**Hand-over after the visit to the regional rehabilitation service**

The service fits working people who have lost a hand and part of the forearm. It is tendering for a body-powered below-elbow arm with a hook, about 200 a year. The wearers do farm and workshop jobs: pails, tool handles, nails, knives. They work in sweat, rain and dust, often far from a charger.

Every stump differs. The sample wearer lacks the right hand. His stump ends about 130 mm below the elbow, and needs a room 77 mm wide and 51 mm deep at the elbow. Elbow to hook end must be about 420 mm, to match his sound arm.

What they ask:
- The elbow goes from straight to at least 120 degrees. Nothing may pinch or dig into skin.
- The arm takes 220 N of straight pull, 100 N across the hook with the arm straight, and 2 kg held in the hook.
- The hook opens at least 70 mm at the tips and grips with at least 25 N. Wearers hold things for minutes at a time while the other hand works.
- The wearer can give 130 N and 50 mm of travel from the shoulders, no more.
- The other hand turns the hook through half a turn. It then stays put while it is worked.
- At most 1.2 kg complete, and 130 mm across the elbow, to pass a jacket sleeve.
- District clinics have hand tools only. They must renew whatever wears without remaking the part fitted to the stump.
- The clinics' other hooks have 1/2-20 UNF studs and must fit. They stock 1/16 inch cable, 3/16 inch housing and 9/32 inch ball ends.

We are a mid-sized orthopaedic and light-engineering works: sewing room, lathes, plastics forming, sheet laser and brake, grinding, milling, polymer and metal printing, welding. Regular suppliers do castings, forgings, mouldings, springs, heat treatment, plating, leather and fasteners.

# The design

**What 100 N at the hook does to the elbow**

The hardest case is a wearer leaning on the straight arm. 100 N across the hook, 0.43 m from the elbow, is 43 N m, or 21.5 N m for each side if there is a hinge on both. The stump is short, so soft straps at the elbow won't do: they can't stop the arm at straight.

A plain single pivot would stop it, but it closes the crook of the elbow on the flesh. I take two geared centres a side, 14 mm apart, each turning half the angle. At 135 degrees they are still 14 mm apart. On a single pivot midway, the same two points would have closed to 14 × sin 22.5° = 5.4 mm. The gain is 8.6 mm of room for flesh.

The price is a short stop. Heels beside the teeth meet from 2.5 to 7 mm off the pitch point, a mean lever of about 5 mm, so each hinge sees 21.5 / 0.005 = 4.3 kN. Over 4.5 × 3 mm that is 320 MPa on average and about 470 MPa at the outer edge. Soft 304 would yield. The bars are therefore 420 stainless, 16 × 3 mm, hardened to 40 HRC (yield about 1,050 MPa). They are laser-cut and bent, and only the toothed ends are milled. If one hinge meets first, its heels see 940 MPa and each of its links 4.3 kN. Round the holes of the 2 mm cover link that is 4,300 / (5 × 2) = 430 MPa, where 304 would stretch, so the links are of 420 too, hardened like the bars.

Each bar turns on a bronze bush 3.2 mm long, 0.2 mm longer than the bar is thick. The M5 screws can then clamp the bush between the link plates and leave the bar free. The stack ends 55 mm from the middle plane, so the hinges measure 110 mm across.

**A stump that is never the same twice**

The socket must follow the stump, and the forearm must reach the wrist. One thick wall could do both, but the lower bars have to be buried in it. I split it: an inner socket with beds for the bars, and an outer shell that closes over them and is bonded to the socket. Were the bars glued in as well, worn teeth would cost the wearer a new socket. So each bar slides in from the elbow, and two M3 screws, the same as in the wrist, draw it against the shell. Pushed sideways, 100 N at the hook pulls 43 / 0.097 = 443 N along a bar, or 222 N a screw, about 15 MPa on the nylon. A bar's end is round, so it bears on its bed only along 48 mm of straight edge. It carries its 21.5 N m in there at 6 × 21,500 / (3 × 48²) = 19 MPa, under half the nylon's yield of about 45.

Laminating over a cast would suit the shape, but it means a form and hand work for each wearer. With 200 different arms a year I sinter both pieces in PA12 straight from the wearer's sizes. The shell is 2.4 mm thick along its hollow length and open at both ends, so the powder runs out. The socket's brim rolls away from the skin at 2.5 mm radius, and is scooped in front to 36 mm from the elbow for the biceps tendon.

The cuff is 3 mm polypropylene, cut flat and rolled hot, with a lip turned out at its lower edge. Its solid rivets have their flat heads, 0.7 mm high, toward the skin.

Each upper bar holds the cuff by three 4 mm rivets at either end, 100 mm from middle to middle on the outer side and 92 mm on the inner. Single rivets 38 mm apart would see about 700 N each, which is 58 MPa on 3 mm of polypropylene that yields near 30. Here, even if the inner hinge takes all 56.5 N m, its end rivets see 56,500 × 58 / 13,270 + 100 / 6 = 264 N, or 22 MPa; 13,270 mm² is the sum of the six rivets' squared distances from their middle.

**Holding on without pulling**

The hook can be pulled shut or pulled open. Pulled shut, a 28 N grip costs 28 × 101 / 43 = 66 N of cable for as long as the wearer holds on. The brief speaks of minutes, so bands shut the hook and the cable opens it.

Three latex bands give six legs of 18 × 2 mm. At roughly 0.57 MPa they pull 123 N, 23 mm from the pivot, which is 28 N at the tips. I reckon on 86 N of cable at full opening. Bands 20 mm wide would grip with 31 N but take 95 N of cable, and with the elbow at 135 degrees that is 95 × e^0.393 = 141 N at the shoulders, 11 N more than the wearer can give. The thumb's radius is 49 mm, so 50 degrees of opening takes 41 mm of cable.

The fingers curve in every direction. They are investment cast in 420, hardened, and cut only at stud, fork, eye and thumb. The fixed finger bows out round a tool handle and has a notch for a knife. The moving one carries a horn for a pail's bail and a tab for nails. The horn lies on the side of the pivot where a hanging pail pulls the hook shut.

100 N sideways at the tip, 101 mm out, would soon wear a plain pin loose. Two rows of twelve 2.5 mm balls bear at 45 degrees, so their lines of force meet the axis 15.6 mm apart: 100 × 101 / 15.6 = 650 N a row. That is all they are rated for, so the tracks are to be checked for dents after the bench load.

**A wrist that turns, but not by itself**

A rubber washer under the hook is the simple brake, but the 1/2-20 thread advances 1.27 mm a turn. Half a turn changes the squeeze by 0.64 mm, and the friction with it. I press on the stud from the side instead: an M12 set screw, six disc springs and a nylon shoe with a tapped saddle. The squeeze is then the same at any angle.

I set 630 N and aim for slip at 3 N m. The cable can turn the hook with up to 1.7 N m by my estimate, and 2 kg held 21 mm off the axis adds 0.4.

The stud turns in a bronze insert, held in the aluminium wrist body by three screws from the face. A worn thread is changed there, and the bonded shell stays untouched.

**From shoulder to thumb**

The harness is 25 mm webbing (15 mm at the cuff's buckles) on a steel ring at the back, with four-bar adjusters that pinch the strap's free end. A hanger joins the control strap to the cable. The housing hangs from a leather tab on the cuff and sweeps past the elbow in a free arc. The arc is 330 mm long, and the straight arm needs 320.

A PTFE liner runs the length of the housing. At a friction of 0.1, half a turn of bend in all turns 86 N at the thumb into 86 × e^0.314 = 118 N at the shoulder. With the elbow at 135 degrees it is 86 × e^0.393 = 127 N. That is nearly the whole allowance, so the run must stay smooth.

The ball end sits in a hardened cup on the thumb, behind two lips that each overlap it by 1.2 mm. It comes out only when swung round toward the fingertips. The housing's retainer lifts out of a keyhole when turned across the arm, and the crossbar buttons out of its tab. Once the control strap is untaped and drawn out of its adjuster, a clinic can therefore take off the whole cable set, strap included, without cutting anything.

**Putting it together**

The shell slides over the socket and is bonded, with greased dummy bars in the beds to keep the glue out. Then the lower bars slide in from the elbow and are screwed fast. Base plate, wrist body, insert, shoe and springs follow. The cuff is riveted up separately and joined to the forearm at the links. The hook is built on the bench and screwed in, then come cable and harness. Hinge, pivot and lower-bar screws get thread-locking compound.

**Against the brief**

- Stump room and reach: met, 77 × 51 mm, and about 425 mm to the bend of the hook, for about 420 asked. The nail tab stands 14 mm beyond that.
- Elbow: met, 0 to 135 degrees, where 120 would do. Comfort at the skin is to be tested on the wearer.
- Width: met at the hinges, 110 mm of the 130 allowed. The housing's arc brings it to about 116 mm with the elbow at a right angle; as the arc is free, its bulge at other angles is to be tested.
- Mass: about 1.19 kg by estimate, some 45 g of it cable and housing. That leaves only 10 g, so it is to be weighed.
- Opening: met, 78 mm at the very tips against 70.
- Grip: 28 N by estimate; to be tested, as latex varies.
- Shoulder travel: 41 mm at the hook angle that the strap is set for. Turning the hook draws in up to 14 mm of cable, so at other angles it can take 55 mm: missed there until the strap is reset. The retainer must move until half a turn draws in at most 50 − 41.3 = 8.7 mm; its place has to be worked out, and may add bend. Shoulder force: 118 N with the elbow at a right angle and 127 N at 135 degrees, by estimate and with nothing in hand; to be tested. The moved retainer may add at most 11 degrees of bend, as 86 × e^0.412 = 129.8 N.
- Straight pull, 220 N: light on the hinges, with 110 N each against the 4.3 kN above, and on the wrist, with 73 N on each insert screw, where an M3 takes over 1,000 N. The stitching and the punched holes of the buckle straps are to be tested.
- 100 N across the hook: met on paper. Even if one hinge meets first and takes it all, the cuff sees 22 MPa, the heels 940 MPa and the cover link 430 MPa. The lower bar's bed then sees 6 × 43,000 / (3 × 48²) = 37 MPa, on nylon that yields near 45. The bronze bushes then see 8,600 / (7 × 3) = 410 MPa and may take a set, so before release the heels must be fitted to meet together on both sides, or the bushes made of a harder bronze. A first arm must carry the load on the bench before anyone leans on one.
- 2 kg in the hook: pinched, it needs a friction of 19.6 / (2 × 28) = 0.35 at the serrated faces; to be tested.
- Wrist: half a turn, met. Holding is to be tested: 3 N m asks for about 0.35 of dry friction on both shoe and insert, and grease on the thread would spoil that.
- Clinic service: met for insert, shoe, hinge bushes, lower hinge bars, bands and cable set, which come off with hand tools; a new cable set has to arrive with its ends swaged and its strap sewn. The upper bars need their copper rivets drilled out by hand and new ones peened. A worn hook pivot or thumb cup means a new hook, which screws in, and a new harness comes ready sewn. The lower bars have 0.3 mm of play across their beds and bear on 48 mm of them, which lets the hook move 430 × 0.3 / 48 = 2.7 mm; to be tested.
- Standard fittings: met in size, at stud (1/2-20 UNF), cable (1.6 mm), housing (4.8 mm) and ball (7.14 mm). The cup's gate is 3 mm wide, so the necks of the clinics' own ball ends are still to be measured.
- Sweat, rain and dust: to be tested. Hardened 420 resists rust less well than 304, and latex perishes in oil and sun, so bands are a spare to carry.

**A retainer still to be placed**

The model that follows still has the retainer where half a turn of the hook draws in up to 14 mm of cable. That holds up its release, as the pad under the base plate is printed with the shell, and socket and shell are bonded for good.

design.py (build123d, millimetres) builds the pieces and their assembly, and ends with product, the parts list, where each made piece names the folder of its shop programs. Its other words: bodies: what moves as one, the first standing still; joins: how the copies of a body hold; joints: a tree, each at 0 in the pose drawn; after: joints that move first; holds_by: the pair that keeps a setting, or hand, or load; flexible: thin and springy; stops: copies that meet at the end of a range; couples: gears, screws, belts and cables; springs: their two ends; cables: drawn only; order: each copy with the way it comes from, and how far; show: about six seconds of the product at work; stands: false if it is held, hung or bolted down; mounted: what a wall, door or bench holds; set: formed after fitting; slack: loose by nature, but captive; slings: cloth or cord fast to two bodies; bends: pressed aside as the other moves; yearly: how many are made in a year; spec: the ratings, loads, sizes and flows of such a product; turn: leaves its place by turning; tools: tool points with their payload. Part 1 of 3:

FILE: design.py
"""Body-powered right below-elbow arm: work hook, friction wrist, geared elbow hinges, cuff, cable and harness."""

import math
from functools import cache

from build123d import *


UP = (Align.CENTER, Align.CENTER, Align.MIN)
DOWN = (Align.CENTER, Align.CENTER, Align.MAX)
CUT = Mode.SUBTRACT

# Elbow: two greased, geared centres on each side. Heights count from the arm's middle plane.
MID = 55
FLEX, FULL_FLEX = 89, 135
LINK_LEAN = 7
MODULE, TEETH, PRESSURE_ANGLE, BACKLASH = 1, 14, 20, 0.16
CENTRES = MODULE * TEETH
# Bars and links are hardened to 40 HRC (yield about 1050 MPa). With 100 N across the hook of the straight arm, each pair of heels bears 470 MPa,
# and each pivot 4.3 kN.
HEEL = 7  # length of the face that stops the straight arm, out to the bar's edge
BAR_W, BAR_T, BAR_Z, BAR_BEND_R, BAR_K = 16, 3, 47, 6, 0.43
UPPER_LENGTH, JOGGLE_AT, JOGGLE_ANGLE = 188, 17, 14
LOWER_LENGTH, LOWER_BEND_AT, LOWER_BEND = 68, 11.5, 12  # length from the pivot; the run past the bend is buried
BAR_SCREWS = (26, 46)  # through the shell into the lower bar, which slides out toward the elbow once they are off
BAR_RIVETS = {1: (55, 67, 79, 155, 167, 179), -1: (63, 75, 87, 155, 167, 179)}  # outer and inner side
RIVET_D, RIVET_HOLE = 4, 4.1
RIVET_HEAD_D, RIVET_HEAD_H, PEENED_D, PEENED_H = 9, 0.7, 5.6, 1.5  # the flat head lies toward the skin
TUBE_FLANGE_D, TUBE_WALL = 8, 0.5  # tubular rivets of the chapes
BUSH_D, BUSH_PLAY, END_PLAY = 7, 0.04, 0.1
BUSH_L = BAR_T + 2 * END_PLAY
LINK_W, OUTER_LINK_T = 16.5, 2
INNER_LINK_T = 4  # as high as a nut
SCREW_M, SCREW_PITCH, SCREW_HOLE = 5, 0.8, 5.1  # M5
SCREW_L, SCREW_THREAD_L = OUTER_LINK_T + BUSH_L + INNER_LINK_T, INNER_LINK_T + 1.5
HEAD_D, HEAD_H, HEAD_RIM, HEAD_TOP_D = 13, 2.9, 1, 7.5
HEAD_BOSS_D, HEAD_BOSS_H = 4.8, 0.4
KEY_AF, KEY_DEPTH, KEY_DRILL_DEPTH = 2.5, 1.8, 2.1

# Forearm. Rows: x, back, front, half width, y of the widest line, fullness behind and before it.
SHELL_ROWS = [
    (-18, -20, 41.5, 54, -2, 2.2, 2), (4, -20, 41.5, 54, -2, 2.2, 2), (26, -20.6, 41, 52, -2, 2.2, 2), (66, -24, 38, 45, 0, 2.2, 2),
    (106, -26, 32.5, 39, 3, 2.2, 2.1), (146, -24.5, 32, 34, 4, 2, 2), (186, -21.5, 33, 30, 6, 2, 2),
    (226, -18.5, 34.5, 27.5, 8, 2, 2), (266, -14.5, 36.5, 26, 11, 2, 2), (306, -10.5, 39.5, 25, 14.5, 2, 2)]
SOCKET_ROWS = [
    (-18, -17.6, 39, 49.5, -2, 2.2, 2), (12, -17.6, 38.8, 49, -2, 2.2, 2), (38, -17.4, 37.5, 45.5, -1.5, 2.2, 2),
    (64, -16.9, 33.5, 40, 0, 2.2, 2), (90, -15.2, 25.5, 31, 1, 2.1, 2), (116, -11.5, 17, 21, 2, 2, 2), (134, -4, 8, 9, 2, 2, 2)]
STUMP_ROWS = [  # one wearer's
    (-18, -15.2, 36, 38.5, -2, 2.2, 2), (12, -15.2, 35.8, 38.5, -2, 2.2, 2), (38, -15, 34.7, 36.5, -1.5, 2.2, 2),
    (64, -14.5, 30.8, 33, 0, 2.2, 2), (90, -12.8, 23, 27.5, 1, 2.1, 2), (116, -9, 14.5, 18.3, 2, 2, 2), (131, -2.5, 6.5, 7.5, 2, 2, 2)]
SHELL_WALL, BOND_GAP, ROOM_FROM, ROOM_TO = 2.4, 0.15, 72, 277
OVAL_POINTS = 32
ROUND_STUMP = range(3, 3 + OVAL_POINTS)  # the brim's lines close beside the shell's seam
# x of the brim at each of these points, from the front round to the back, which reaches the point of the elbow
BRIM = [36, 32, 23, 13, 5, -0.5, -3.5, -5, -6, -6.5, -7, -7.5, -8, -8.5, -9, -9.3, -9.5]
BRIM_R, BRIM_ROLL = 2.5, 135  # both walls are rolled away from the skin
RELIEF_X, RELIEF_Z = 13.5, BAR_Z - INNER_LINK_T - 0.7
RELIEF = [(-30, -13, 0), (RELIEF_X - 1, -13, 3), (RELIEF_X + 1, 14, 3), (RELIEF_X - 3, 24, 4), (-30, 24, 0)]  # the shell is cut back round each hinge
BEAD_D, BEAD_W = 51.6, 1.6  # the shell's end is rolled up against the wrist

# Constant-friction wrist, about its own axis, with the face at 0
WRIST_AT, WRIST_YAW = (304.5, 14, 0), 6
WRIST_D, WRIST_RIM = 50, 6
SPIGOT_D, SPIGOT_L, SPIGOT_GROOVES, GROOVE_W, GROOVE_DEPTH = 43, 20, (21, 23.5), 1.1, 1
WRIST_HOLLOW_D, WRIST_HOLLOW_DEPTH = 36, 4
STUD_D, STUD_PITCH = 12.7, 1.27  # 1/2-20 UNF, the standard face of terminal devices
STUD_L = 20
STUD_NECK_D, STUD_NECK_L = 10.8, 2.5
# The stud turns in a bronze insert, which comes out from the face when it is worn.
INSERT_D, INSERT_L, INSERT_PLAY, FLANGE_D, FLANGE_T = 19, 20, 0.04, 34, 2.5
HOOK_GAP = 1  # the hook's base stays clear of the insert, wherever the threads start
RECESS_D, RECESS_DEPTH = FLANGE_D + 0.4, HOOK_GAP + FLANGE_T
INSERT_M, INSERT_PITCH, INSERT_SCREW_L, INSERT_HOLE, INSERT_CSK = 3, 0.5, 8, 3.4, 6.9  # ISO 10642
INSERT_PCD, INSERT_WAYS, INSERT_TAP_DEPTH, INSERT_DRILL_DEPTH = 25.5, (60, 180, 300), 6.5, 8
# A set screw on the arm's inner side presses a threaded nylon shoe on the stud, through disc springs, equally at any turn of the hook.
# With 630 N on the shoe (11 MPa) the hook slips at 3 N m; the cable turns it with 1, or 1.7 if the housing doesn't follow the thumb.
# The springs follow 0.2 of wear and creep before the slip falls to that.
# The shoe's oblong neck keys it in the insert's window; when the hook is out, its head rests on the ledge round the window.
SHOE_D, SHOE_HEAD, SHOE_AT, SHOE_WEAR = 10, 2, 14, 0.5
NECK_L, NECK_W, NECK_R, NECK_PLAY, LEDGE_D, LEDGE_AT = 9, 7, 2, 0.2, 10.5, 7.5
WASHER_D, WASHER_BORE, WASHER_T = 10, 5.3, 1  # ISO 7089 M5
# DIN 2093 A 10, nested in pairs that face each other in turn: 3.75 high when free, 3.21 as set
DISC_D, DISC_BORE, DISC_T, DISC_CONE, DISC_SQUEEZE, DISC_PAIRS = 10, 5.2, 0.5, 0.25, 0.18, 3
SET_M, SET_PITCH, SET_CORE, SET_L, SET_HOLE, SET_TAPPED_TO = 12, 1.75, 10.2, 10, 12.6, 11  # ISO 4026

# Hook: X along the stud, Y toward the thumb, Z along the pivot
ROLL, CANT, OPENING = 33, 30, 50
PIVOT_X = 13.5
SHOULDER_X = -2  # of the stud; the open thumb clears the wrist's rim however far the hook is screwed in
BODY_ROWS = [
    (0, -9.5, 9.5, 9.5, 0, 2, 2), (5, -10.5, 9, 9.8, 0, 2.6, 2.8), (10, -11, 9, 10, -1, 3, 4), (15, -11, 9, 10, -1, 3, 4),
    (20, -12.5, 6, 9.8, -3, 2.6, 4), (24, -15.5, 1.5, 9.2, -6, 2.2, 3), (28, -19, -2, 8, -8, 2, 2.5)]
CHEEK_D, CHEEK_Z = 17.5, 10.4
TAPPED_CHEEK_Z = -11.5
FORK_W, FORK_FROM, FORK_TO, FORK_FLOOR, FORK_R = 11, 3.5, 23.5, -8.8, 3
EYE_D, EYE_W = 16.6, 10
STOP_W, STOP_FROM, STOP_TO = 4.6, 3, 7  # heel that stops the open finger
ROOT_R, ROOT_Y, ROOT_GAP = 7.5, (-8, 7), 1.2
BAND_X, BAND_W, BAND_T, BAND_PLAY = 28.5, 16, 1.5, 0.8  # room for the bands along the roots, and what they leave free at each side
# Stretched 1.5 to 1.9 times on the roots, three bands pinch with 28 N; the open hook takes 86 N of cable.
BAND_FREE = "15 x 19, 18 wide"
BANDS = ("Inner band", "Middle band", "Outer band")  # one over the other
COLLAR_R, COLLAR_T = 11, 3
# Fingers, in the frame that is canted about X. Rows: x, y, z, radius.
GRIP_Y = -2.5
FIXED_ROWS = [
    (46, -8.4, 7.5, 6.2), (48.5, -8.5, 7.8, 5), (52, -8.9, 8.8, 4), (57, -9.3, 10.5, 3.6), (63, -9, 13, 3.5), (68, -7.8, 18.5, 3.5),
    (73, -6.5, 24.5, 3.5), (79, -5.7, 29, 3.5), (86, -5.5, 31, 3.5), (94, -5.5, 30, 3.5), (102, -5.5, 25, 3.5), (108.5, -5.5, 16.5, 3.6),
    (112.5, -5.2, 4, 3.8)]
MOVING_ROWS = [
    (46, 7, -4, 6.6), (48.5, 7.1, -4.1, 5.2), (53, 7.7, -4.5, 4.2), (60, 8, -5, 4), (70, 7, -5.5, 3.8), (81, 4.5, -5, 3.6), (92, 2, -3.5, 3.6),
    (101, 1, -1, 3.7), (107.5, 0.5, -0.5, 3.8), (112, 0.2, -4, 3.9)]
TIP_ROWS = [(114, 2.4, -11, 4.1), (114.5, 2.2, -21, 4.2), (114.5, 2, -32, 4.2), (112.5, 1.8, -42.5, 3.9), (109, 1.5, -49, 3.2),
            (105, 1.1, -52, 2.3), (102, 0.7, -53, 1.2)]  # y from the gripping face
SERRATIONS, SERRATION_PITCH, SERRATION_DEPTH, SERRATION_FROM = 17, 2, 0.5, -9
HORN_X, HORN_Z, HORN_L, HORN_D = 116, -1, 27, 6.6
TAB_END, TAB_W, TAB_T = 133, 12, 3.4
KNIFE_REST = [(46, -13), (63, -13), (64, 9), (61, 9), (57.5, 2), (53, 8), (46, 8)]
KNIFE_REST_Z, KNIFE_REST_T, KNIFE_REST_WEB = 6, 2.4, 13
THUMB_ANGLE = 61
THUMB_ROWS = [(5, 0, 4.4), (15, 1, 4.3), (27, 3.7, 3.8), (39, 6.5, 3.7), (49, 8.3, 3.9), (56, 9.3, 3.8)]  # radius from the pivot, z, own radius
THUMB_R, THUMB_SEAT_Z, THUMB_TOP_Z = 49, 4.5, 11.8
THUMB_BOSS_D, THUMB_BOSS_H = 8.4, 4.3  # under the thumb
POST_D, POST_SHANK_D, POST_HEAD_D = 10, 3.5, 5
# The post's head is a hardened, greased cup. The terminal's ball enters from behind, and its neck swings round the outer side through a gate
# into a slot along the thumb's swing, whose two lips each stand 1.2 over the ball. There it has 22 degrees each way across.
# It unhooks only when it is swung round to point at the fingers' tips.
SEAT_D, SEAT_Z, ENTRY_WAY, GATE_W, GATE_WAY = 7.3, -1, -10, 3, 65
THROAT_W, MOUTH_WAY, MOUTH_PAST, MOUTH_ANGLE = 4.7, 178, 0.8, 60

# Hook pivot: two full rows of balls between a race and two cones, rated 650 N a row, or 100 N across the finger's tip
BALL_D, BALL_CIRCLE, BALL_Z, BALLS = 2.5, 9.8, 2.9, 12
BALL_PLAY = 0.002  # the race closes by this as it is pressed in, and the pivot runs with no play
TRACK_R = 0.52 * BALL_D  # the tracks hug the balls, which bear at 45 degrees
TRACK_REACH = TRACK_R - (TRACK_R - BALL_D / 2 - BALL_PLAY) / math.sqrt(2)  # from a ball's centre to the faces beside its track
RACE_D, RACE_PRESS, RACE_BORE = 14, 0.04, 9
CUP_R, CUP_FLOOR = BALL_CIRCLE / 2 + TRACK_REACH, BALL_Z - TRACK_REACH
HUB_R, CONE_SHOULDER = BALL_CIRCLE / 2 - TRACK_REACH, BALL_Z + TRACK_REACH
CONE_D, CONE_LEAD = 12, 0.3  # the cones' rims close the cups against dirt, and lead into the fork
CONE_L = FORK_W / 2 - 0.005  # each pair is ground to suit its race and its fork; the screw draws the cheeks onto it
PIVOT_M, PIVOT_PITCH, PIVOT_PLAY = 5, 0.8, 0.04
PIVOT_HEAD_D, PIVOT_HEAD_H, PIVOT_SEAT_D, PIVOT_SEAT_Z = 12.5, 2.6, 14, 8.4
PIVOT_L, PIVOT_THREAD_L = 19.7, 7.5
PIVOT_SLOT_W, PIVOT_SLOT_DEPTH, PIVOT_SLOT_WAY = 1.5, 1.3, -58

# Cuff: Y along the upper arm from the upper centre, X to the front
CUFF_LEAN, CUFF_T, CUFF_HALF, CUFF_BACK = 5, 3, 41, -25
CUFF_BACK_FLAT, CUFF_SIDE_FLAT, WING_R, WING_ANGLE = 26, 32, 27.5, 79
CUFF_R = CUFF_HALF - CUFF_BACK_FLAT / 2 - CUFF_T
LIP_Y, LIP_W, LIP_R, LIP_ANGLE, LIP_RUN, LIP_CORNER = 88, 25, 8, 58, 7, 5
# Corners of the blank: way round from the middle of the back, y, radius
CUFF_OUTLINE = [
    (LIP_W / 2 + 2, LIP_Y, 2.5), (24, 71, 20), (46, 47, 12), (74, 45.5, 15), (79, 113, 24), (121, 128, 36), (123, 206, 36), (0, 209, 200),
    (-60, 216, 200), (-121, 221, 14), (-116, 172, 60), (-80, 125, 50), (-71, 53.5, 13), (-50, 54.5, 14), (-25, 71, 20), (-LIP_W / 2 - 2, LIP_Y, 2.5)]
CHAPE_RIVETS = {1: (99.5, 175), -1: (-105.5, 179)}
TAB_RIVET_Y = 151
BURR_D, BURR_T = 9, 0.8  # washers that the rivets are set over

# Cable and its fittings. The ferrule is crimped on the housing; cable shank and hanger are swaged on the cable.
CABLE_D, LINER_D, HOUSING_D = 1.6, 2.8, 4.8  # 1/16 inch cable in a 3/16 inch housing
CABLE_HOLE, SWAGE_DEPTH = 1.7, 10
# The housing's coils screw 0.4 deep into crossbar and retainer: 10-24 UNC, from a tap with the coils' round form
COIL_THREAD_D, COIL_PITCH, COIL_CORE = 4.83, 1.058, 4
PLATE_AT, PLATE_TILT, PLATE_SLOPE = (96.5, 23, 32), 46, 8
PLATE_T, PLATE_W, PLATE_END_W, PLATE_PITCH, DOME_D, DOME_H = 1, 18, 7.6, 26, 17, 4.6
PLATE_SCREW_D, PLATE_SCREW_L, PLATE_HOLE, PLATE_PILOT, PAD_T, PLATE_BOSS_D, PLATE_BOSS_H = 2.2, 6.5, 2.4, 1.75, 3, 6, 7
# The retainer's foot has two flats: turned across the arm, it lifts out through the keyhole of the base plate.
FOOT_D, FOOT_W, FOOT_H, POCKET_D, KEYHOLE_L, KEYHOLE_R, KEYHOLE_WAY = 11, 7, 2, 11.3, 11.6, 1.5, 90
RETAINER_D, RETAINER_H, RETAINER_EYE_Z, SWIVEL_PLAY = 7, 12.5, 8.4, 0.1
FERRULE_D, FERRULE_L, FERRULE_DEPTH = 6, 12, 10
# Triple swivel, measured from the ball's centre: the solid ball terminal screws into a barrel, in which the cable's shank turns and tilts.
TERMINAL_BALL, TERMINAL_NECK, TERMINAL_WAY, TERMINAL_RISE = 7.14, 2.2, 181, 7  # 9/32 inch ball terminal
BARREL_D, SHOULDER_FROM, BARREL_FROM, BARREL_TO, SWAGE_D, SWAGE_FROM, TERMINAL_L = 6, 6, 8.5, 17.5, 3, 18.6, 30
BARREL_M, BARREL_PITCH, PLUG_L, PLUG_RELIEF, BARREL_TAP_DEPTH, BARREL_MOUTH = 4.5, 0.5, 4.2, 1.1, 5, 3.2
SWIVEL_BALL, SWIVEL_AT, SWIVEL_TILT = 3.9, 15.4, 10
CROSSBAR_D, CROSSBAR_NECK_D, CROSSBAR_BOSS, CROSSBAR_HEAD, CROSSBAR_TILT = 8, 5.8, 7, 2, 20
LEATHER_W, LEATHER_T, LEATHER_SLIT_W, LEATHER_FROM = 22, 3, 7.5, 141
LEATHER_ROWS = [(25, 0, 8, 10), (24, 0, 195, 3), (20.6, 0, -23, 10), (24.5, 0, 0, 0)]
LEATHER_SLIT_RUNS, LEATHER_HOLE = (4, 15), TAB_RIVET_Y - LEATHER_FROM
HANGER_T, HANGER_W, HANGER_BAR, HANGER_SLOT, HANGER_YOKE = 4, 33, 3, 3.5, 5  # one piece with its shank, behind the cuff
HANGER_SHANK_D, HANGER_SHANK_L = 3.6, 10.5
RETAINER_WAY, HOUSING_PAST, LINER_PAST, LINER_FLARE = 18, 137, 27, 4.2
HOUSING_STUB = 6  # above the crossbar; 18 of bare cable lie beyond it, and turning the wrist draws in 14 at most
# The free arc is 330 long; round the straight arm it needs 320.
HOUSING_ARC = [(-78, 166, 54), (-84, 130, 52), (-77, 95, 58), (-49, 55, 85), (-11, 30, 111), (33, 24, 110)]

# Harness. A strap's rows: straight run, skew of the bend's line, angle (toward its upper face), inside radius.
WEB_W, BILLET_W, WEB_T, SLOT_W = 25, 15, 1, 26  # 1 inch webbing
STITCH_L, STITCH_W, THREAD_W, THREAD_H, STITCH_ON_TAB, STITCH_ON_FORK, FORK_STACK = 19, 14, 0.7, 0.3, 22, 10.5, 1.2
LAP, STITCH_ON_LAP = 38, 23  # a loaded end laps back one and a half widths; the middle of its box, from the cut end
LAYER, STEP_ANGLE = WEB_T + 0.1, 45  # of webbing on webbing
RING_BORE, RING_WIRE = 44, 4  # under the straps
RING_D = RING_BORE + RING_WIRE
ADJUSTER_T, ADJUSTER_BAR, ADJUSTER_PITCH, ADJUSTER_W = 1.5, 2.5, 6, 31
BUCKLE_T, BUCKLE_BAR, BUCKLE_PITCH, BUCKLE_W, BUCKLE_SLOT = 1.5, 2, 7, 21, 16.5
PRONG_WIRE, PRONG_R, PRONG_L, PRONG_WRAP, PRONG_RISE = 1.5, 2.05, 7.8, 270, 34.7  # drawn wire
EYELET_D, EYELET_PITCH, EYELETS = 3, 14.5, {1: range(0, 7), -1: range(-2, 8)}
RING_AT = (145, 350, 19.5)
RING_WAYS = {"control": 24, "front": 119, "armpit": 228, "adjuster": -56}
CONTROL_TAB_LIFT, CONTROL_TAB_SAG = 14, 0.4  # the control strap's tab lies back across the ring
ARMPIT_DROOP = 15  # and the armpit strap's eye dips under that strap
EYE_R, RING_EYE_R, TAB_LENGTH = 1.6, RING_WIRE / 2 + 0.1, 39.5
END_EYE_R, END_EYE_RUN, END_EYE_BACK = 2.6, 4, 3.1  # eyes on ring and hanger; the fold lies so far behind the ring's wire
HANGER_SWING = 43  # the slack strap leaves the hanger's bar sideways
TAB_PAST_RING, TAB_PAST_BAR, TAB_FOLD_AT = 4, 1.2, 0.5  # where a tab's legs step in, and the middle of its fold round the ring
WRAP_BEND_R = 1.5  # round an adjuster's bar
BUCKLE_SLOPE, BUCKLE_TILT = 50, 17
BUCKLE_HUMP = [(0, 0, BUCKLE_SLOPE, 1), (3.5, 0, -2 * BUCKLE_SLOPE, 2.4), (3.5, 0, BUCKLE_SLOPE, 1)]
CHAPE_ROWS, CHAPE_RIVET_AT, CHAPE_WAYS = [(35, 0, 215, 1.3), (3, 0, -35, 2), (30, 0, 0, 0)], 12, {1: 66, -1: 130}
CHAPE_SLIT_W, CHAPE_SLIT_RUNS = 2, (1.5, 1.5)
ADJUSTER_LIFT = {"front": 12, "adjuster": 0, "control": -22}  # the third sets the cable's slack; it is wrapped in tape
ARMPIT_LOOP = [  # from the ring, round the sound shoulder, to the adjuster
    (55, 17, 100, 6), (13, 51, -100, 6), (7, 38, -56, 118), (25.5, 46, -66, 17), (13.5, 4, -21, 33), (19.5, -44, -44, 27),
    (17.5, 3, -17, 31), (8.5, -2, -13, 41), (7, -15, -37, 56), (31.5, -28, -29, 68), (13.5, -53, -44, 14), (33, 40, 34, 31),
    (12.5, 0, 0, 0)]
ARMPIT_TAIL = [  # free end
    (12.5, -40, -34, 32.1), (18, 25, 38, 28), (4, 22, 85, 14), (22, 0, 0, 0)]
FRONT_RUN = [  # from the fork of the Y, over the shoulder, to the adjuster
    (22.5, -12, -33, 13), (14.5, 35, 49, 26), (18, -26, 22, 95), (25, 8, 15, 111), (11.5, 29, 55, 8), (2, 26, 70, 4),
    (7.5, 0, 0, 0)]
FRONT_TAIL = [  # free end
    (13.5, -26, 19, 60), (12, 14, 14, 85), (18, -44, -16, 139), (16, 0, 0, 0)]
CONTROL_RUN = [  # from the hanger to the adjuster
    (65.5, 50, 59, 7), (15.5, 3, -53, 6), (41.5, 52, 66, 15), (40, 0, 0, 0)]
CONTROL_TAIL = [  # free end, which lies under the strap
    (40, -52, -66, 16.1), (30, 0, 0, 0)]
OUTER_BILLET = [  # from the fork of the Y to the buckle
    (44, 22, 26, 30), (4, 0, 0, 0)]
OUTER_TAIL = [  # free end, cut on the slant
    (9, 22, -14, 34), (12, -38, 22, 30), (52, 45, 0, 0)]
INNER_BILLET = [  # from the fork of the Y to the buckle
    (26, -29, 73, 6), (7.5, 2, 23, 8), (5.5, -17, -24, 11), (12.5, 43, -36, 9), (10, 0, 0, 0)]
INNER_TAIL = [  # free end, cut on the slant
    (20, -62, -70, 5), (16, -12, -17, 9), (8, -43, 30, 34), (14, 35, 0, 0)]
SLEEVE_FROM, SLEEVE_TO = (2, 0.75), (10, 0.6)  # bend of the loop, and share of it
SLEEVE_W, SLEEVE_WALL, SLEEVE_PLAY = 28, 1.1, 0.3
KEEPER_RUNS, KEEPER_T, KEEPER_ROOM = (13, 11), 0.6, (13.4, -1.9, 1.2)  # tape that ties the free end down: half width, under, over
TAIL_TAPE_RUNS, TAIL_TAPE_ROOM = (24, 19), (13.6, -1.5, 1.2)
WRAP_FROM, WRAP_L, WRAP_W, WRAP_ROOM, WRAP_R = -15, 25, ADJUSTER_W, (-3.2, 4.4), 1.8  # tape that pads the control strap's adjuster


def polar(radius, degrees):
    return Vector(radius, 0, 0).rotate(Axis.Z, degrees)


def oval_point(k, x, back, front, half, mid, n_back, n_front, inset=0):
    """Point k of a section across X, counted from its side: two half superellipses that meet at their widest line."""
    y, z, _ = polar(1, 90 + k * 360 / OVAL_POINTS)
    n, reach = (n_front, front - mid) if y > 0 else (n_back, mid - back)
    size = (abs(y) ** n + abs(z) ** n) ** (1 / n)
    return Vector(x, mid + (reach - inset) * y / size, (half - inset) * z / size)


def loop(points):
    return Wire([Edge.make_spline(points, periodic=True, parameters=list(range(len(points) + 1)))])


def skin(rows, inset=0):
    return Solid.make_loft([loop([oval_point(k, *row, inset) for k in range(OVAL_POINTS)]) for row in rows])


def rod(rows):
    """A round bar of changing radius through rows of x, y, z, radius."""
    path = Edge.make_spline([Vector(row[:3]) for row in rows])
    rings, across = [], Vector(0, 1, 0) if abs(path.tangent_at(0).Y) < 0.7 else Vector(1, 0, 0)
    for *point, radius in rows:
        way = path.tangent_at(Vector(point))
        plane = Plane(point, x_dir=across - way * across.dot(way), z_dir=way)
        rings.append(loop([plane.from_local_coords(polar(radius, 30 * k)) for k in range(12)]))
    return Solid.make_loft(rings)


def rounded(corners):
    """A closed outline through corners of x, y, radius."""
    points, edges, ends = [Vector(c[:2]) for c in corners], [], []
    for k, (*_, radius) in enumerate(corners):
        here = points[k]
        back, on = (points[k - 1] - here).normalized(), (points[(k + 1) % len(points)] - here).normalized()
        half = math.radians(back.get_angle(on)) / 2
        ends.append([here + way * radius / math.tan(half) for way in (back, on)])
        if radius:
            crown = here + (back + on).normalized() * radius * (1 / math.sin(half) - 1)
            edges.append(Edge.make_three_point_arc(ends[k][0], crown, ends[k][1]))
    return Wire(edges + [Edge.make_line(ends[k - 1][1], ends[k][0]) for k in range(len(ends))])


def turned(profile):
    """A body of revolution about Z from corners of radius, z."""
    with BuildPart() as part:
        with BuildSketch(Plane.XZ):
            Polygon(*profile, align=None)
        revolve(axis=Axis.Z)
    return part.part


def allowance(angle, radius, thick, k=0.5):
    return math.radians(abs(angle)) * (radius + k * thick)


def through_bend(row, share, thick):
    """How a strip's frame moves through a share of one bend."""
    _, skew, angle, radius = row
    line = polar(1, 90 - skew)
    centre = Pos(0, 0, thick + radius if angle > 0 else -radius)
    slide = Pos(line * share * allowance(angle, radius, thick) * math.tan(math.radians(skew)))
    return centre * Location((0, 0, 0), line, -angle * share) * centre.inverse() * slide


def frames(rows, thick=WEB_T):
    """The strip's frame at the end of each straight run: X along it, Z out of its upper face."""
    place, out = Location(), []
    for row in rows:
        out.append(place * Pos(row[0], 0, 0))
        place = out[-1] * through_bend(row, 1, thick)
    return out


def fold_centre(rows, k, thick=WEB_T):
    """The frame at the start of bend k, moved onto the bar that the strip wraps there."""
    return frames(rows, thick)[k] * Pos(0, 0, thick + rows[k][3] if rows[k][2] > 0 else -rows[k][3])


def run_starts(rows, thick=WEB_T):
    """Where each straight run begins on the flat blank; last, the blank's length."""
    out = [0]
    for run, skew, angle, radius in rows:
        out.append(out[-1] + run + allowance(angle, radius, thick) / math.cos(math.radians(skew)))
    return out


def on_strip(rows, x, thick=WEB_T):
    """The frame at x along the flat blank, once it is folded."""
    starts = run_starts(rows, thick)
    k = max(i for i in range(len(rows)) if starts[i] <= x)
    past, place = x - starts[k] - rows[k][0], frames(rows, thick)[k]
    if past <= 0:
        return place * Pos(past, 0, 0)
    return place * through_bend(rows[k], past / (starts[k + 1] - starts[k] - rows[k][0]), thick)


def strip(rows, outline, thick=WEB_T, hollow=None):
    """A section (corners of y, z) carried along the runs and bends of a strip."""
    def section(corners, place, skew):
        lean = math.tan(math.radians(skew))
        return [(place * Pos(y * lean, y, z)).position for y, z in corners]

    faces, starts, ends = [], [], []
    for corners in [outline, hollow] if hollow else [outline]:
        sides, rings = range(len(corners)), [section(corners, Location(), 0 if rows[0][0] else rows[0][1])]
        starts.append(Wire.make_polygon(rings[0]))
        for row, place in zip(rows, frames(rows, thick)):
            steps = math.ceil(abs(row[2]) / 15) + 3 if row[2] else 0
            last, rings = rings[-1], [section(corners, place * through_bend(row, k / max(steps, 1), thick), row[1]) for k in range(steps + 1)]
            if row[0]:
                faces += [Face(Wire.make_polygon([last[k - 1], last[k], rings[0][k], rings[0][k - 1]])) for k in sides]
            if steps and row[1]:
                rails = [Edge.make_spline(list(points), parameters=list(range(steps + 1))) for points in zip(*rings)]
                faces += [Face.make_surface_from_curves(rails[k - 1], rails[k]) for k in sides]
            elif steps:
                axis = Axis((0, 0, thick + row[3] if row[2] > 0 else -row[3]), (0, -row[2], 0)).located(place)
                faces += [Face.revolve(Edge.make_line(rings[0][k - 1], rings[0][k]), abs(row[2]), axis) for k in sides]
        ends.append(Wire.make_polygon(rings[-1]))
    return Solid(Shell(faces + [Face(wires[0], wires[1:]) for wires in (starts, ends)])).fix()


def slit(rows, k, runs, width, thick=WEB_T):
    """The room of a slit that runs through bend k, and so far before and after it."""
    section = [(y, z + (0.2 if z else -0.2)) for y, z in flat_section(width, thick)]
    return frames(rows, thick)[k] * Pos(-runs[0], 0, 0) * strip([(runs[0], *rows[k][1:]), (runs[1], 0, 0, 0)], section, thick)


def chained(*tables):
    """Tables of rows end to end: the last run of one leads into the first bend of the next."""
    rows = list(tables[0])
    for first, *rest in tables[1:]:
        run = rows.pop()[0] if rows[-1][2] == 0 else 0
        rows += [(run + first[0], *first[1:]), *rest]
    return rows


def flat_section(width, thick=WEB_T):
    return [(-width / 2, 0), (width / 2, 0), (width / 2, thick), (-width / 2, thick)]


# Elbow hinges

def tooth_gap():
    """One involute gap, about +X, with a full round root."""
    pitch_r, alpha = CENTRES / 2, math.radians(PRESSURE_ANGLE)
    base_r, root_r = pitch_r * math.cos(alpha), pitch_r - 1.25 * MODULE

    def flank(r):
        roll = math.acos(base_r / r)
        half = (math.pi * MODULE + BACKLASH) / (4 * pitch_r) + math.tan(roll) - roll - math.tan(alpha) + alpha
        return polar(r, math.degrees(half))

    points = [flank(r) for r in (base_r, pitch_r + 0.2 * MODULE, pitch_r + 1.15 * MODULE)]
    round_r = points[0].Y
    with BuildSketch() as gap:
        with BuildLine():
            ThreePointArc(*points)
            Line((root_r + round_r, round_r), points[0])
            RadiusArc((root_r + round_r, round_r), (root_r, 0), -round_r)
            Line(points[2], (pitch_r + 2 * MODULE, 0))
            mirror(about=Plane.XZ)
        make_face()
    return gap.sketch


@cache
def bar_head(upper, reach):
    """The toothed end of a bar, out to reach along its shank; flat faces beside the teeth stop the straight and the bent arm."""
    pitch_r, step = CENTRES / 2, 180 / TEETH
    straight = 180 + (LINK_LEAN if upper else -LINK_LEAN)
    bent = straight - FULL_FLEX / 2
    first_gap = (straight + bent) / 2 - (2.5 if upper else 3.5) * step
    heel = polar(pitch_r, straight) + polar(HEEL, straight + 90)
    shoulder = (pitch_r - BAR_W / 2 * math.sin(math.radians(bent))) / math.cos(math.radians(bent))
    gap = tooth_gap()
    with BuildSketch() as head:
        Polygon((reach, -BAR_W / 2), (reach, BAR_W / 2), (shoulder, BAR_W / 2), polar(pitch_r, bent), polar(pitch_r, straight),
                heel, (heel.X + 2.5, -BAR_W / 2), align=None)
        with BuildLine():
            rim = CenterArc((0, 0), pitch_r + MODULE, first_gap, 6 * step)
            Polyline(rim @ 1, (0, 0), rim @ 0)
        make_face()
        with PolarLocations(0, 4, first_gap, 8 * step):
            add(gap, mode=CUT)
    return mirror(head.sketch, Plane.XZ) if upper else head.sketch


JOGGLE = BAR_Z - CUFF_HALF
JOGGLE_SPAN = (2 * BAR_BEND_R + BAR_T) * (1 - math.cos(math.radians(JOGGLE_ANGLE)))
JOGGLE_RUN = (JOGGLE - JOGGLE_SPAN) / math.sin(math.radians(JOGGLE_ANGLE))
JOGGLE_END = JOGGLE_AT + (2 * BAR_BEND_R + BAR_T) * math.sin(math.radians(JOGGLE_ANGLE)) + JOGGLE_RUN * math.cos(math.radians(JOGGLE_ANGLE))
LOWER_RUN = LOWER_LENGTH - LOWER_BEND_AT


def bar_bend(x, z, angle, turned_by=0):
    """The bend of a bar whose underside, sloping by turned_by, reaches x, z; and the plane of the shank beyond it."""
    start = Pos(x, 0, z) * Rot(0, -turned_by, 0)
    centre = start * Pos(0, 0, BAR_T + BAR_BEND_R if angle > 0 else -BAR_BEND_R)
    section = start * Face(Wire.make_polygon([(0, y, h) for y, h in flat_section(BAR_W, BAR_T)]))
    beyond = start * through_bend((0, 0, angle, BAR_BEND_R), 1, BAR_T)
    return Solid.revolve(section, abs(angle), Axis(centre.position, (0, -angle, 0))), beyond


LOWER_SHANK = bar_bend(LOWER_BEND_AT, 0, -LOWER_BEND)[1]


def upper_bar(side):
    head = bar_head(True, JOGGLE_AT)
    down, slope = bar_bend(JOGGLE_AT, 0, -JOGGLE_ANGLE)
    foot = (slope * Pos(JOGGLE_RUN, 0, 0)).position
    level = bar_bend(foot.X, foot.Z, JOGGLE_ANGLE, -JOGGLE_ANGLE)[0]
    with BuildPart() as bar:
        extrude(head, BAR_T, dir=(0, 0, 1))
        add(down)
        with Locations(slope):
            Box(JOGGLE_RUN, BAR_W, BAR_T, align=(Align.MIN, Align.CENTER, Align.MIN))
        add(level)
        with BuildSketch(Plane.XY.offset(-JOGGLE)):
            Polygon((JOGGLE_END, -BAR_W / 2), (UPPER_LENGTH - BAR_W / 2, -BAR_W / 2), (UPPER_LENGTH - BAR_W / 2, BAR_W / 2),
                    (JOGGLE_END, BAR_W / 2), align=None)
            with Locations((UPPER_LENGTH - BAR_W / 2, 0)):
                Circle(BAR_W / 2)
            with Locations([(x, 0) for x in BAR_RIVETS[side]]):
                Circle(RIVET_HOLE / 2, mode=CUT)
        extrude(amount=BAR_T)
        Hole(BUSH_D / 2)
        if side < 0:
            mirror(about=Plane.XY, mode=Mode.REPLACE)
    return bar.part


def lower_bar(side):
    head, bend = bar_head(False, LOWER_BEND_AT), bar_bend(LOWER_BEND_AT, 0, -LOWER_BEND)[0]
    with BuildPart() as bar:
        extrude(head, BAR_T, dir=(0, 0, 1))
        add(bend)
        with BuildSketch(Plane(LOWER_SHANK)):
            Rectangle(LOWER_RUN - BAR_W / 2, BAR_W, align=(Align.MIN, Align.CENTER))
            with Locations((LOWER_RUN - BAR_W / 2, 0)):
                Circle(BAR_W / 2)
            with Locations([(x, 0) for x in BAR_SCREWS]):
                Circle(INSERT_M / 2, mode=CUT)
        extrude(amount=BAR_T)
        Hole(BUSH_D / 2)
        if side < 0:
            mirror(about=Plane.XY, mode=Mode.REPLACE)
    return bar.part


def make_outer_upper_bar():
    return upper_bar(1)


def make_inner_upper_bar():
    return upper_bar(-1)


def make_outer_lower_bar():
    return lower_bar(1)


def make_inner_lower_bar():
    return lower_bar(-1)


def link_plate(thick, hole):
    with BuildPart() as plate:
        with BuildSketch():
            SlotCenterToCenter(CENTRES, LINK_W)
            with GridLocations(CENTRES, 0, 2, 1):
                Circle(hole / 2, mode=CUT)
        extrude(amount=thick)
    return plate.part


def make_cover_link():
    return link_plate(OUTER_LINK_T, SCREW_HOLE)


def make_tapped_link():
    return link_plate(INNER_LINK_T, SCREW_M)


BUSH_R = (BUSH_D - BUSH_PLAY) / 2
BUSH_PROFILE = [(BUSH_R - 0.3, BUSH_L), (BUSH_R, BUSH_L - 0.3), (BUSH_R, 0.3), (BUSH_R - 0.3, 0)]


def make_hinge_bush():
    return turned([(SCREW_HOLE / 2, BUSH_L), *BUSH_PROFILE, (SCREW_HOLE / 2, 0)])


def drill_point(d, angle=118):
    return d / 2 / math.tan(math.radians(angle / 2))


HEAD_PROFILE = [(HEAD_BOSS_D / 2, HEAD_H), (HEAD_BOSS_D / 2, HEAD_H - HEAD_BOSS_H), (HEAD_TOP_D / 2, HEAD_H - HEAD_BOSS_H), (HEAD_D / 2, HEAD_RIM)]
SHANK_PROFILE = [(SCREW_M / 2 - 0.5, -SCREW_L), (SCREW_M / 2, 0.5 - SCREW_L), (SCREW_M / 2, 0), (HEAD_D / 2, 0)]
KEY_DRILL = KEY_AF - 0.05
KEY_DRILL_TIP = HEAD_H - KEY_DRILL_DEPTH - drill_point(KEY_DRILL)


def make_hinge_screw():
    with BuildPart() as screw:
        add(turned([(0, KEY_DRILL_TIP), (KEY_DRILL / 2, HEAD_H - KEY_DRILL_DEPTH), (KEY_DRILL / 2, HEAD_H), *HEAD_PROFILE,
                    *SHANK_PROFILE[::-1], (0, -SCREW_L)]))
        with BuildSketch(Plane.XY.offset(HEAD_H)):
            RegularPolygon(KEY_AF / 2, 6, major_radius=False)
        extrude(amount=-KEY_DEPTH, mode=CUT)
    return screw.part


# Forearm. The shop lays up no cloth and resin: shell and socket are printed and bonded

WRIST = Pos(WRIST_AT) * Rot(0, 0, WRIST_YAW)
WRIST_UNIT = WRIST * Rot(0, 90, 0)  # Z along the stud, X toward the arm's inner side
PLATE = Pos(PLATE_AT) * Rot(-PLATE_TILT, 0, 0) * Rot(0, PLATE_SLOPE, 0)
SHANKS = [Pos(0, 0, BAR_Z) * LOWER_SHANK, Rot(180, 0, 0) * Pos(0, 0, BAR_Z) * LOWER_SHANK]
BAR_SCREW_PLACES = [shank * Pos(x, 0, INSERT_SCREW_L) for shank in SHANKS for x in BAR_SCREWS]  # they end flush with the bar's underside


def stump_row(x):
    a, b = next(pair for pair in zip(STUMP_ROWS, STUMP_ROWS[1:]) if x <= pair[1][0] + 1e-6)
    return [u + (v - u) * (x - a[0]) / (b[0] - a[0]) for u, v in zip(a, b)]


def brim_x(k):
    from_front = (k + OVAL_POINTS // 4) % OVAL_POINTS
    return BRIM[min(from_front, OVAL_POINTS - from_front)]


def brim_loop(depth, out, share=0):
    """A line round the socket, so deep inside the brim and so far out from the stump; share moves it on toward the stump's end."""
    points = []
    for k in ROUND_STUMP:
        step = oval_point(k + 1, *STUMP_ROWS[0]) - oval_point(k - 1, *STUMP_ROWS[0])
        stretch = math.hypot(1, (brim_x(k + 1) - brim_x(k - 1)) / step.length)
        x = brim_x(k) + depth * stretch
        points.append(oval_point(k, *stump_row(x + share * (STUMP_ROWS[-1][0] - x)), -out))
    return loop(points)


@cache
def stump_room():
    """The room of the stump, which rolls out over the brim, and all that lies behind it."""
    cavity = [brim_loop(BRIM_R, 0, share) for share in (1, 0.94, 0.86, 0.74, 0.6, 0.45, 0.3, 0.15, 0)]
    turns = [polar(BRIM_R, BRIM_ROLL * k / 6) for k in range(7)]
    roll = [brim_loop(BRIM_R - turn.Y, BRIM_R - turn.X) for turn in turns]
    outside = brim_loop(2.5 * BRIM_R, 9 * BRIM_R)
    behind = loop([oval_point(k, 2 * STUMP_ROWS[0][0], *STUMP_ROWS[0][1:], -10 * BRIM_R) for k in ROUND_STUMP])
    walls = [Shell.make_loft(loops) for loops in (cavity, roll, [roll[-1], outside], [outside, behind])]
    return Solid(Shell([Face(cavity[0]), *[face for wall in walls for face in wall.faces()], Face(behind)])).fix()


def plate_outline():
    with BuildSketch() as outline:
        Circle(PLATE_W / 2)
        with GridLocations(PLATE_PITCH, 0, 2, 1):
            Circle(PLATE_END_W / 2)
        side = math.degrees(math.acos((PLATE_W - PLATE_END_W) / PLATE_PITCH))
        a, b = polar(PLATE_W / 2, side), Vector(PLATE_PITCH / 2, 0) + polar(PLATE_END_W / 2, side)
        Polygon(b, a, (-a.X, a.Y), (-b.X, b.Y), (-b.X, -b.Y), (-a.X, -a.Y), (a.X, -a.Y), (b.X, -b.Y), align=None)
    return outline.sketch


def make_forearm_shell():
    room = skin(SHELL_ROWS, SHELL_WALL) & Pos((ROOM_FROM + ROOM_TO) / 2, 0, 0) * Box(ROOM_TO - ROOM_FROM, 200, 200)
    pad, screws = PLATE * plate_outline(), [PLATE * Pos(x, 0, 0) for x in (-PLATE_PITCH / 2, PLATE_PITCH / 2)]
    hole, sink, head = INSERT_HOLE / 2, INSERT_CSK / 2, 2.24 * INSERT_M / 2
    sunk = turned([(0, -INSERT_SCREW_L), (hole, -INSERT_SCREW_L), (hole, hole - head), (sink, sink - head), (sink, INSERT_SCREW_L), (0, INSERT_SCREW_L)])
    with BuildPart() as shell:
        add(skin(SHELL_ROWS))
        add(stump_room(), mode=CUT)
        add(skin(SOCKET_ROWS, -BOND_GAP), mode=CUT)
        with Locations(WRIST_UNIT * Pos(0, 0, -WRIST_RIM)):
            Cone(WRIST_D / 2 - BEAD_W, BEAD_D / 2, 2 * BEAD_W, align=DOWN)
        add(room, mode=CUT)
        # flat pad under the base plate, with bosses for its screws
        extrude(pad, PAD_T, dir=-Plane(PLATE).z_dir)
        extrude(pad, PAD_T, dir=Plane(PLATE).z_dir, mode=CUT)
        with Locations(screws):
            Cylinder(PLATE_BOSS_D / 2, PLATE_BOSS_H, align=DOWN)
            Cylinder(PLATE_PILOT / 2, PLATE_BOSS_H + 1, align=DOWN, mode=CUT)
        for side in (1, -1):
            extrude(Pos(0, 0, side * RELIEF_Z / 2) * Face(rounded(RELIEF)), RELIEF_Z, dir=(0, 0, side), mode=CUT)
        # channels over the lower bars, which their screws draw against the roof
        with Locations([shank * Pos(-2, 0, BAR_T) for shank in SHANKS]):
            Box(LOWER_RUN + 3, BAR_W + 2 * BOND_GAP, 8, align=(Align.MIN, Align.CENTER, Align.MAX), mode=CUT)
        with Locations(BAR_SCREW_PLACES):
            add(sunk, mode=CUT)
        # end face and seat of the wrist, and the way to its set screw
        with Locations(WRIST_UNIT * Pos(0, 0, -WRIST_RIM)):
            Cylinder(WRIST_D, 20, align=UP, mode=CUT)
            Cylinder(SPIGOT_D / 2 + BOND_GAP, 2 * (WRIST_AT[0] - ROOM_TO), mode=CUT)
        with Locations(WRIST_UNIT * SHOE_WAY):
            Cylinder(SET_HOLE / 2, WRIST_D, align=UP, mode=CUT)
    return shell.part


def make_inner_socket():
    with BuildPart() as socket:
        add(skin(SOCKET_ROWS))
        add(stump_room(), mode=CUT)
        # beds for the lower bars, and room for the links
        with Locations([shank * Pos(-2, 0, -BOND_GAP) for shank in SHANKS]):
            Box(LOWER_RUN + 3, BAR_W + 2 * BOND_GAP, 10, align=(Align.MIN, Align.CENTER, Align.MIN), mode=CUT)
        with Locations([Rot(a, 0, 0) * Pos(RELIEF_X - 2, 0, RELIEF_Z) for a in (0, 180)]):
            Box(30, 80, 10, align=(Align.MAX, Align.CENTER, Align.MIN), mode=CUT)
    return socket.part


# Wrist

WRIST_L = WRIST_RIM + SPIGOT_L
SHOE_WAY = Pos(0, 0, -SHOE_AT) * Rot(0, 90, 0)
INSERT_SCREWS = [polar(INSERT_PCD / 2, angle) for angle in INSERT_WAYS]
INSERT_R, INSERT_END = (INSERT_D - INSERT_PLAY) / 2, -HOOK_GAP - INSERT_L
SHOE_SHOULDER = LEDGE_AT + SHOE_WEAR
SHOE_TOP = SHOE_SHOULDER + SHOE_HEAD
PAIR_H = 2 * DISC_T + DISC_CONE - DISC_SQUEEZE
STACK_FROM = SHOE_TOP + WASHER_T
STACK_TO = STACK_FROM + DISC_PAIRS * PAIR_H

RIM_PROFILE = [(WRIST_D / 2 - 0.8, 0), (WRIST_D / 2, -0.8), (WRIST_D / 2, -WRIST_RIM)]
SPIGOT_PROFILE = [(SPIGOT_D / 2 - 1, -WRIST_L), (SPIGOT_D / 2, 1 - WRIST_L), (SPIGOT_D / 2, -WRIST_RIM)]
RECESS_PROFILE = [(RECESS_D / 2 + 0.4, 0), (RECESS_D / 2, -0.4), (RECESS_D / 2, -RECESS_DEPTH),
                  (INSERT_D / 2 + 0.5, -RECESS_DEPTH), (INSERT_D / 2, -RECESS_DEPTH - 0.5)]
HOLLOW_PROFILE = [(WRIST_HOLLOW_D / 2, -WRIST_L), (WRIST_HOLLOW_D / 2, WRIST_HOLLOW_DEPTH - WRIST_L), (INSERT_D / 2, WRIST_HOLLOW_DEPTH - WRIST_L)]


def make_wrist_body():
    grooves = [p for z in SPIGOT_GROOVES for p in (
        (SPIGOT_D / 2, -z), (SPIGOT_D / 2 - GROOVE_DEPTH, -z), (SPIGOT_D / 2 - GROOVE_DEPTH, -z - GROOVE_W), (SPIGOT_D / 2, -z - GROOVE_W))]
    ring = turned([*RECESS_PROFILE[::-1], *RIM_PROFILE, SPIGOT_PROFILE[2], *grooves, *SPIGOT_PROFILE[1::-1], *HOLLOW_PROFILE])
    core = INSERT_M - INSERT_PITCH
    tapped = turned([(0, 0), (INSERT_M / 2, 0), (INSERT_M / 2, -INSERT_TAP_DEPTH), (core / 2, -INSERT_TAP_DEPTH),
                     (core / 2, -INSERT_DRILL_DEPTH), (0, -INSERT_DRILL_DEPTH - drill_point(core))])
    with BuildPart() as body:
        add(ring)
        with Locations([Pos(at.X, at.Y, -RECESS_DEPTH) for at in INSERT_SCREWS]):
            add(tapped, mode=CUT)
        with Locations(SHOE_WAY):
            Cylinder(SET_CORE / 2, WRIST_D, align=UP, mode=CUT)
        with Locations(SHOE_WAY * Pos(0, 0, SET_TAPPED_TO)):
            Cylinder(SET_M / 2, WRIST_D, align=UP, mode=CUT)
    return body.part


INSERT_PROFILE = [(INSERT_R - 0.5, INSERT_END), (INSERT_R, INSERT_END + 0.5), (INSERT_R, -RECESS_DEPTH),
                  (FLANGE_D / 2, -RECESS_DEPTH), (FLANGE_D / 2, -HOOK_GAP)]
INSERT_LEAD = [(STUD_D / 2 + 0.4, -HOOK_GAP), (STUD_D / 2, -HOOK_GAP - 0.4)]


def shoe_neck(play=0):
    with BuildSketch() as neck:
        RectangleRounded(NECK_L + play, NECK_W + play, NECK_R + play / 2)
    return neck.sketch


def make_thread_insert():
    """Its thread is timed to the window, so that the shoe's thread meets the stud's within the neck's play."""
    bush, window = turned([(STUD_D / 2, INSERT_END), *INSERT_PROFILE, *INSERT_LEAD]), SHOE_WAY * shoe_neck(NECK_PLAY)
    with BuildPart() as insert:
        add(bush)
        with Locations([Pos(at.X, at.Y, -HOOK_GAP) for at in INSERT_SCREWS]):
            CounterSinkHole(INSERT_HOLE / 2, INSERT_CSK / 2, FLANGE_T + 1, 90)
        extrude(window, INSERT_D, mode=CUT)
        with Locations(SHOE_WAY * Pos(0, 0, LEDGE_AT)):
            Cylinder(LEDGE_D / 2, INSERT_D, align=UP, mode=CUT)
    return insert.part


def make_friction_shoe():
    """The stud runs along X. The saddle is tapped 1/2-20 in step with the insert's thread."""
    neck = shoe_neck()
    with BuildPart() as shoe:
        with Locations((0, 0, SHOE_SHOULDER)):
            Cylinder(SHOE_D / 2, SHOE_HEAD, align=UP)
        extrude(neck, SHOE_SHOULDER)
        Cylinder(STUD_D / 2, 2 * SHOE_D, rotation=(0, 90, 0), mode=CUT)
    return shoe.part


def make_shoe_washer():
    with BuildPart() as washer:
        Cylinder(WASHER_D / 2, WASHER_T, align=UP)
        Hole(WASHER_BORE / 2)
    return washer.part


def make_disc_spring():
    """As set: its outer edge stands on z = 0."""
    cone = DISC_CONE - DISC_SQUEEZE
    return turned([(DISC_D / 2, 0), (DISC_D / 2, DISC_T), (DISC_BORE / 2, DISC_T + cone), (DISC_BORE / 2, cone)])


def hex_socket(af, depth):
    with BuildPart() as socket:
        with BuildSketch():
            RegularPolygon(af / 2, 6, major_radius=False)
        extrude(amount=-depth)
    return socket.part

def make_friction_screw():
    r = SET_M / 2
    return turned([(0, 0), (r, 0), (r, 0.6 - SET_L), (r - 0.6, -SET_L), (0, -SET_L)]) - hex_socket(r, 6.1)


def make_insert_screw():
    r, head = INSERT_M / 2, 2.24 * INSERT_M / 2
    return turned([(0, 0), (head, 0), (r, r - head), (r, 0.3 - INSERT_SCREW_L), (r - 0.3, -INSERT_SCREW_L), (0, -INSERT_SCREW_L)]) - hex_socket(2, 1.3)



CANTED = Rot(CANT, 0, 0)
PIVOT = Pos(PIVOT_X, 0, 0)
POST_AT = Vector(PIVOT_X, 0, 0) + polar(THUMB_R, THUMB_ANGLE)
SPLIT_Y = sum(ROOT_Y) / 2
COLLAR_X = BAND_X + BAND_W + 0.2
FORK_STEP, FORK_STEP_TO = SPLIT_Y - 0.3, BAND_X + 2


def finger_rows(side):
    """side: -1 the fixed finger, 1 the moving one."""
    return (MOVING_ROWS if side > 0 else FIXED_ROWS) + [(x, GRIP_Y + side * y, z, r) for x, y, z, r in TIP_ROWS]


def finger(side):
    """A finger from collar to tip, with its flat, serrated gripping face."""
    with BuildPart() as part:
        add(rod(finger_rows(side)))
        if side > 0:
            # the horn takes a pail's bail, the tab holds a nail or chisel
            with Locations(Pos(HORN_X, HORN_L - HORN_D / 2, HORN_Z) * Rot(90, 0, 90)):
                Cone(HORN_D / 2, HORN_D / 2 + 0.4, HORN_L - HORN_D / 2, align=UP)
                Sphere(HORN_D / 2)
            with BuildSketch(Plane.XY.offset(HORN_Z)):
                add(Face(rounded([(HORN_X - 3, 0.1, 0), (TAB_END, 1, 3), (TAB_END, 1 + TAB_W, 4), (HORN_X + 5.5, 1 + TAB_W, 3),
                                  (HORN_X + 1, HORN_L - 5, 0), (HORN_X - 1, HORN_L - 5, 0)])))
            extrude(amount=TAB_T / 2, both=True)
        face_y = GRIP_Y + side * 0.01
        with Locations((FIXED_ROWS[-3][0] - 12, face_y - side * 5, 12)):
            Box(50, 10, 70, align=(Align.MIN, Align.CENTER, Align.MAX), mode=CUT)
        with Locations([Pos(TIP_ROWS[0][0], face_y, SERRATION_FROM - k * SERRATION_PITCH) * Rot(45, 0, 0) for k in range(SERRATIONS)]):
            Box(20, SERRATION_DEPTH * math.sqrt(2), SERRATION_DEPTH * math.sqrt(2), mode=CUT)
    return CANTED * part.part


def finger_root(side, start):
    """The round-backed root that the bands pull on, and the collar that keeps them there."""
    centre = ROOT_Y[side > 0]

    def section(x, radius):
        with BuildSketch(Plane.YZ.offset(x)) as sketch:
            inner, outer = SPLIT_Y + side * ROOT_GAP / 2, centre + side * radius
            add(Face(rounded([(inner, -radius, 2), (outer, -radius, radius - 0.1), (outer, radius, radius - 0.1), (inner, radius, 2)])))
        return sketch.sketch

    with BuildPart() as root:
        extrude(section(COLLAR_X, COLLAR_R), COLLAR_T, dir=(1, 0, 0))
        fillet(root.faces().filter_by(Axis.X).edges(), 1.3)
        extrude(section(start, ROOT_R), COLLAR_X + 1.5 - start, dir=(1, 0, 0))
    return root.part


@cache
def fixed_finger_blank():
    """The fixed finger before its stud, fork and pivot are cut."""
    root, blade = finger_root(-1, BAND_X - 2.5), finger(-1)
    with BuildPart() as part:
        add(skin(BODY_ROWS))
        extrude(part.faces().sort_by(Axis.X)[0], -SHOULDER_X, dir=(-1, 0, 0))
        with Locations(PIVOT * Pos(0, 0, TAPPED_CHEEK_Z)):
            Cylinder(CHEEK_D / 2, CHEEK_Z - TAPPED_CHEEK_Z, align=UP)
        add(root)
        add(blade)
        with BuildSketch(Plane.XY.offset(KNIFE_REST_Z)):
            add(Face(rounded([(x, y, 0.8) for x, y in KNIFE_REST])))
        extrude(amount=KNIFE_REST_T / 2, both=True)
        with Locations((COLLAR_X + 1, ROOT_Y[0], KNIFE_REST_Z)):
            Box(KNIFE_REST_WEB, 7, 4, align=(Align.MIN, Align.CENTER, Align.MAX))
        with Locations((COLLAR_X, SPLIT_Y - ROOT_GAP / 2, 0)):
            Box(COLLAR_T + 3, 20, 20, align=(Align.MIN, Align.MIN, Align.CENTER), mode=CUT)
    return part.part


STUD_END, STUD_NECK_X = SHOULDER_X - STUD_L, SHOULDER_X - STUD_NECK_L
STUD_PROFILE = [(STUD_D / 2 - 0.9, STUD_END), (STUD_D / 2, STUD_END + 0.9), (STUD_D / 2, STUD_NECK_X),
                (STUD_NECK_D / 2, STUD_NECK_X), (STUD_NECK_D / 2, SHOULDER_X)]


def make_fixed_finger():
    blank, stud = fixed_finger_blank(), Rot(0, 90, 0) * turned([(0, STUD_END), *STUD_PROFILE, (0, SHOULDER_X)])
    with BuildPart() as part:
        add(blank)
        add(stud)
        # the fork, and a step that clears the moving finger's neck
        for floor, end in ((FORK_FLOOR, FORK_TO), (FORK_STEP, FORK_STEP_TO)):
            with BuildSketch(Plane.XZ.offset(-floor)):
                with Locations(((FORK_FROM + end) / 2, 0)):
                    RectangleRounded(end - FORK_FROM, FORK_W, FORK_R)
            extrude(amount=-25, mode=CUT)
        with Locations(PIVOT):
            Hole(PIVOT_M / 2)
            with Locations((0, 0, PIVOT_SEAT_Z)):
                Cylinder(PIVOT_SEAT_D / 2, 5, align=UP, mode=CUT)
    return part.part


def thumb_rows():
    return [(*tuple(Vector(PIVOT_X, 0, z) + polar(r, THUMB_ANGLE)), radius) for r, z, radius in THUMB_ROWS]


@cache
def moving_finger_blank():
    """The moving finger before its eye and the thumb's seat are bored."""
    root, blade, thumb = finger_root(1, BAND_X + 0.5), finger(1), thumb_rows()
    stop_x = FORK_FROM - PIVOT_X
    with BuildPart() as part:
        with BuildSketch():
            with Locations(PIVOT):
                Circle(EYE_D / 2)
            Polygon((PIVOT_X, SPLIT_Y + 1), (BAND_X + 2, SPLIT_Y + 1), (BAND_X + 2, ROOT_Y[1] + 4), (PIVOT_X + 4, ROOT_Y[1] + 1), align=None)
        extrude(amount=EYE_W / 2, both=True)
        with BuildSketch(Plane(PIVOT * Rot(0, 0, -OPENING))):
            Polygon((0, 0), (-3, STOP_TO + 4), (stop_x, STOP_TO), (stop_x, STOP_FROM), (stop_x + 2.5, 0), align=None)
        extrude(amount=STOP_W / 2, both=True)
        add(rod(thumb))
        with Locations(thumb[-1][:3]):
            Sphere(thumb[-1][3] + 0.1)
        with Locations(POST_AT + Vector(0, 0, THUMB_SEAT_Z)):
            Cylinder(THUMB_BOSS_D / 2, THUMB_BOSS_H, align=UP)
        add(root)
        add(blade)
    return part.part


POST_CSK = (POST_HEAD_D - POST_SHANK_D) / 2
POST_PROFILE = [(POST_SHANK_D / 2, THUMB_SEAT_Z), (POST_SHANK_D / 2, THUMB_TOP_Z - POST_CSK), (POST_HEAD_D / 2, THUMB_TOP_Z)]


def make_moving_finger():
    blank = moving_finger_blank()
    seat = Pos(POST_AT) * turned([(0, 0), (POST_D / 2 + 1, 0), (POST_D / 2 + 1, THUMB_SEAT_Z), *POST_PROFILE,
                                  (POST_HEAD_D / 2 + 2, THUMB_TOP_Z + 2), (0, THUMB_TOP_Z + 2)])
    with BuildPart() as part:
        add(blank)
        with Locations(PIVOT):
            Hole(RACE_D / 2)
        add(seat, mode=CUT)
    return part.part


POST_BODY = [(POST_D / 2, SEAT_Z), (POST_D / 2, THUMB_SEAT_Z - 0.4), (POST_D / 2 - 0.4, THUMB_SEAT_Z)]
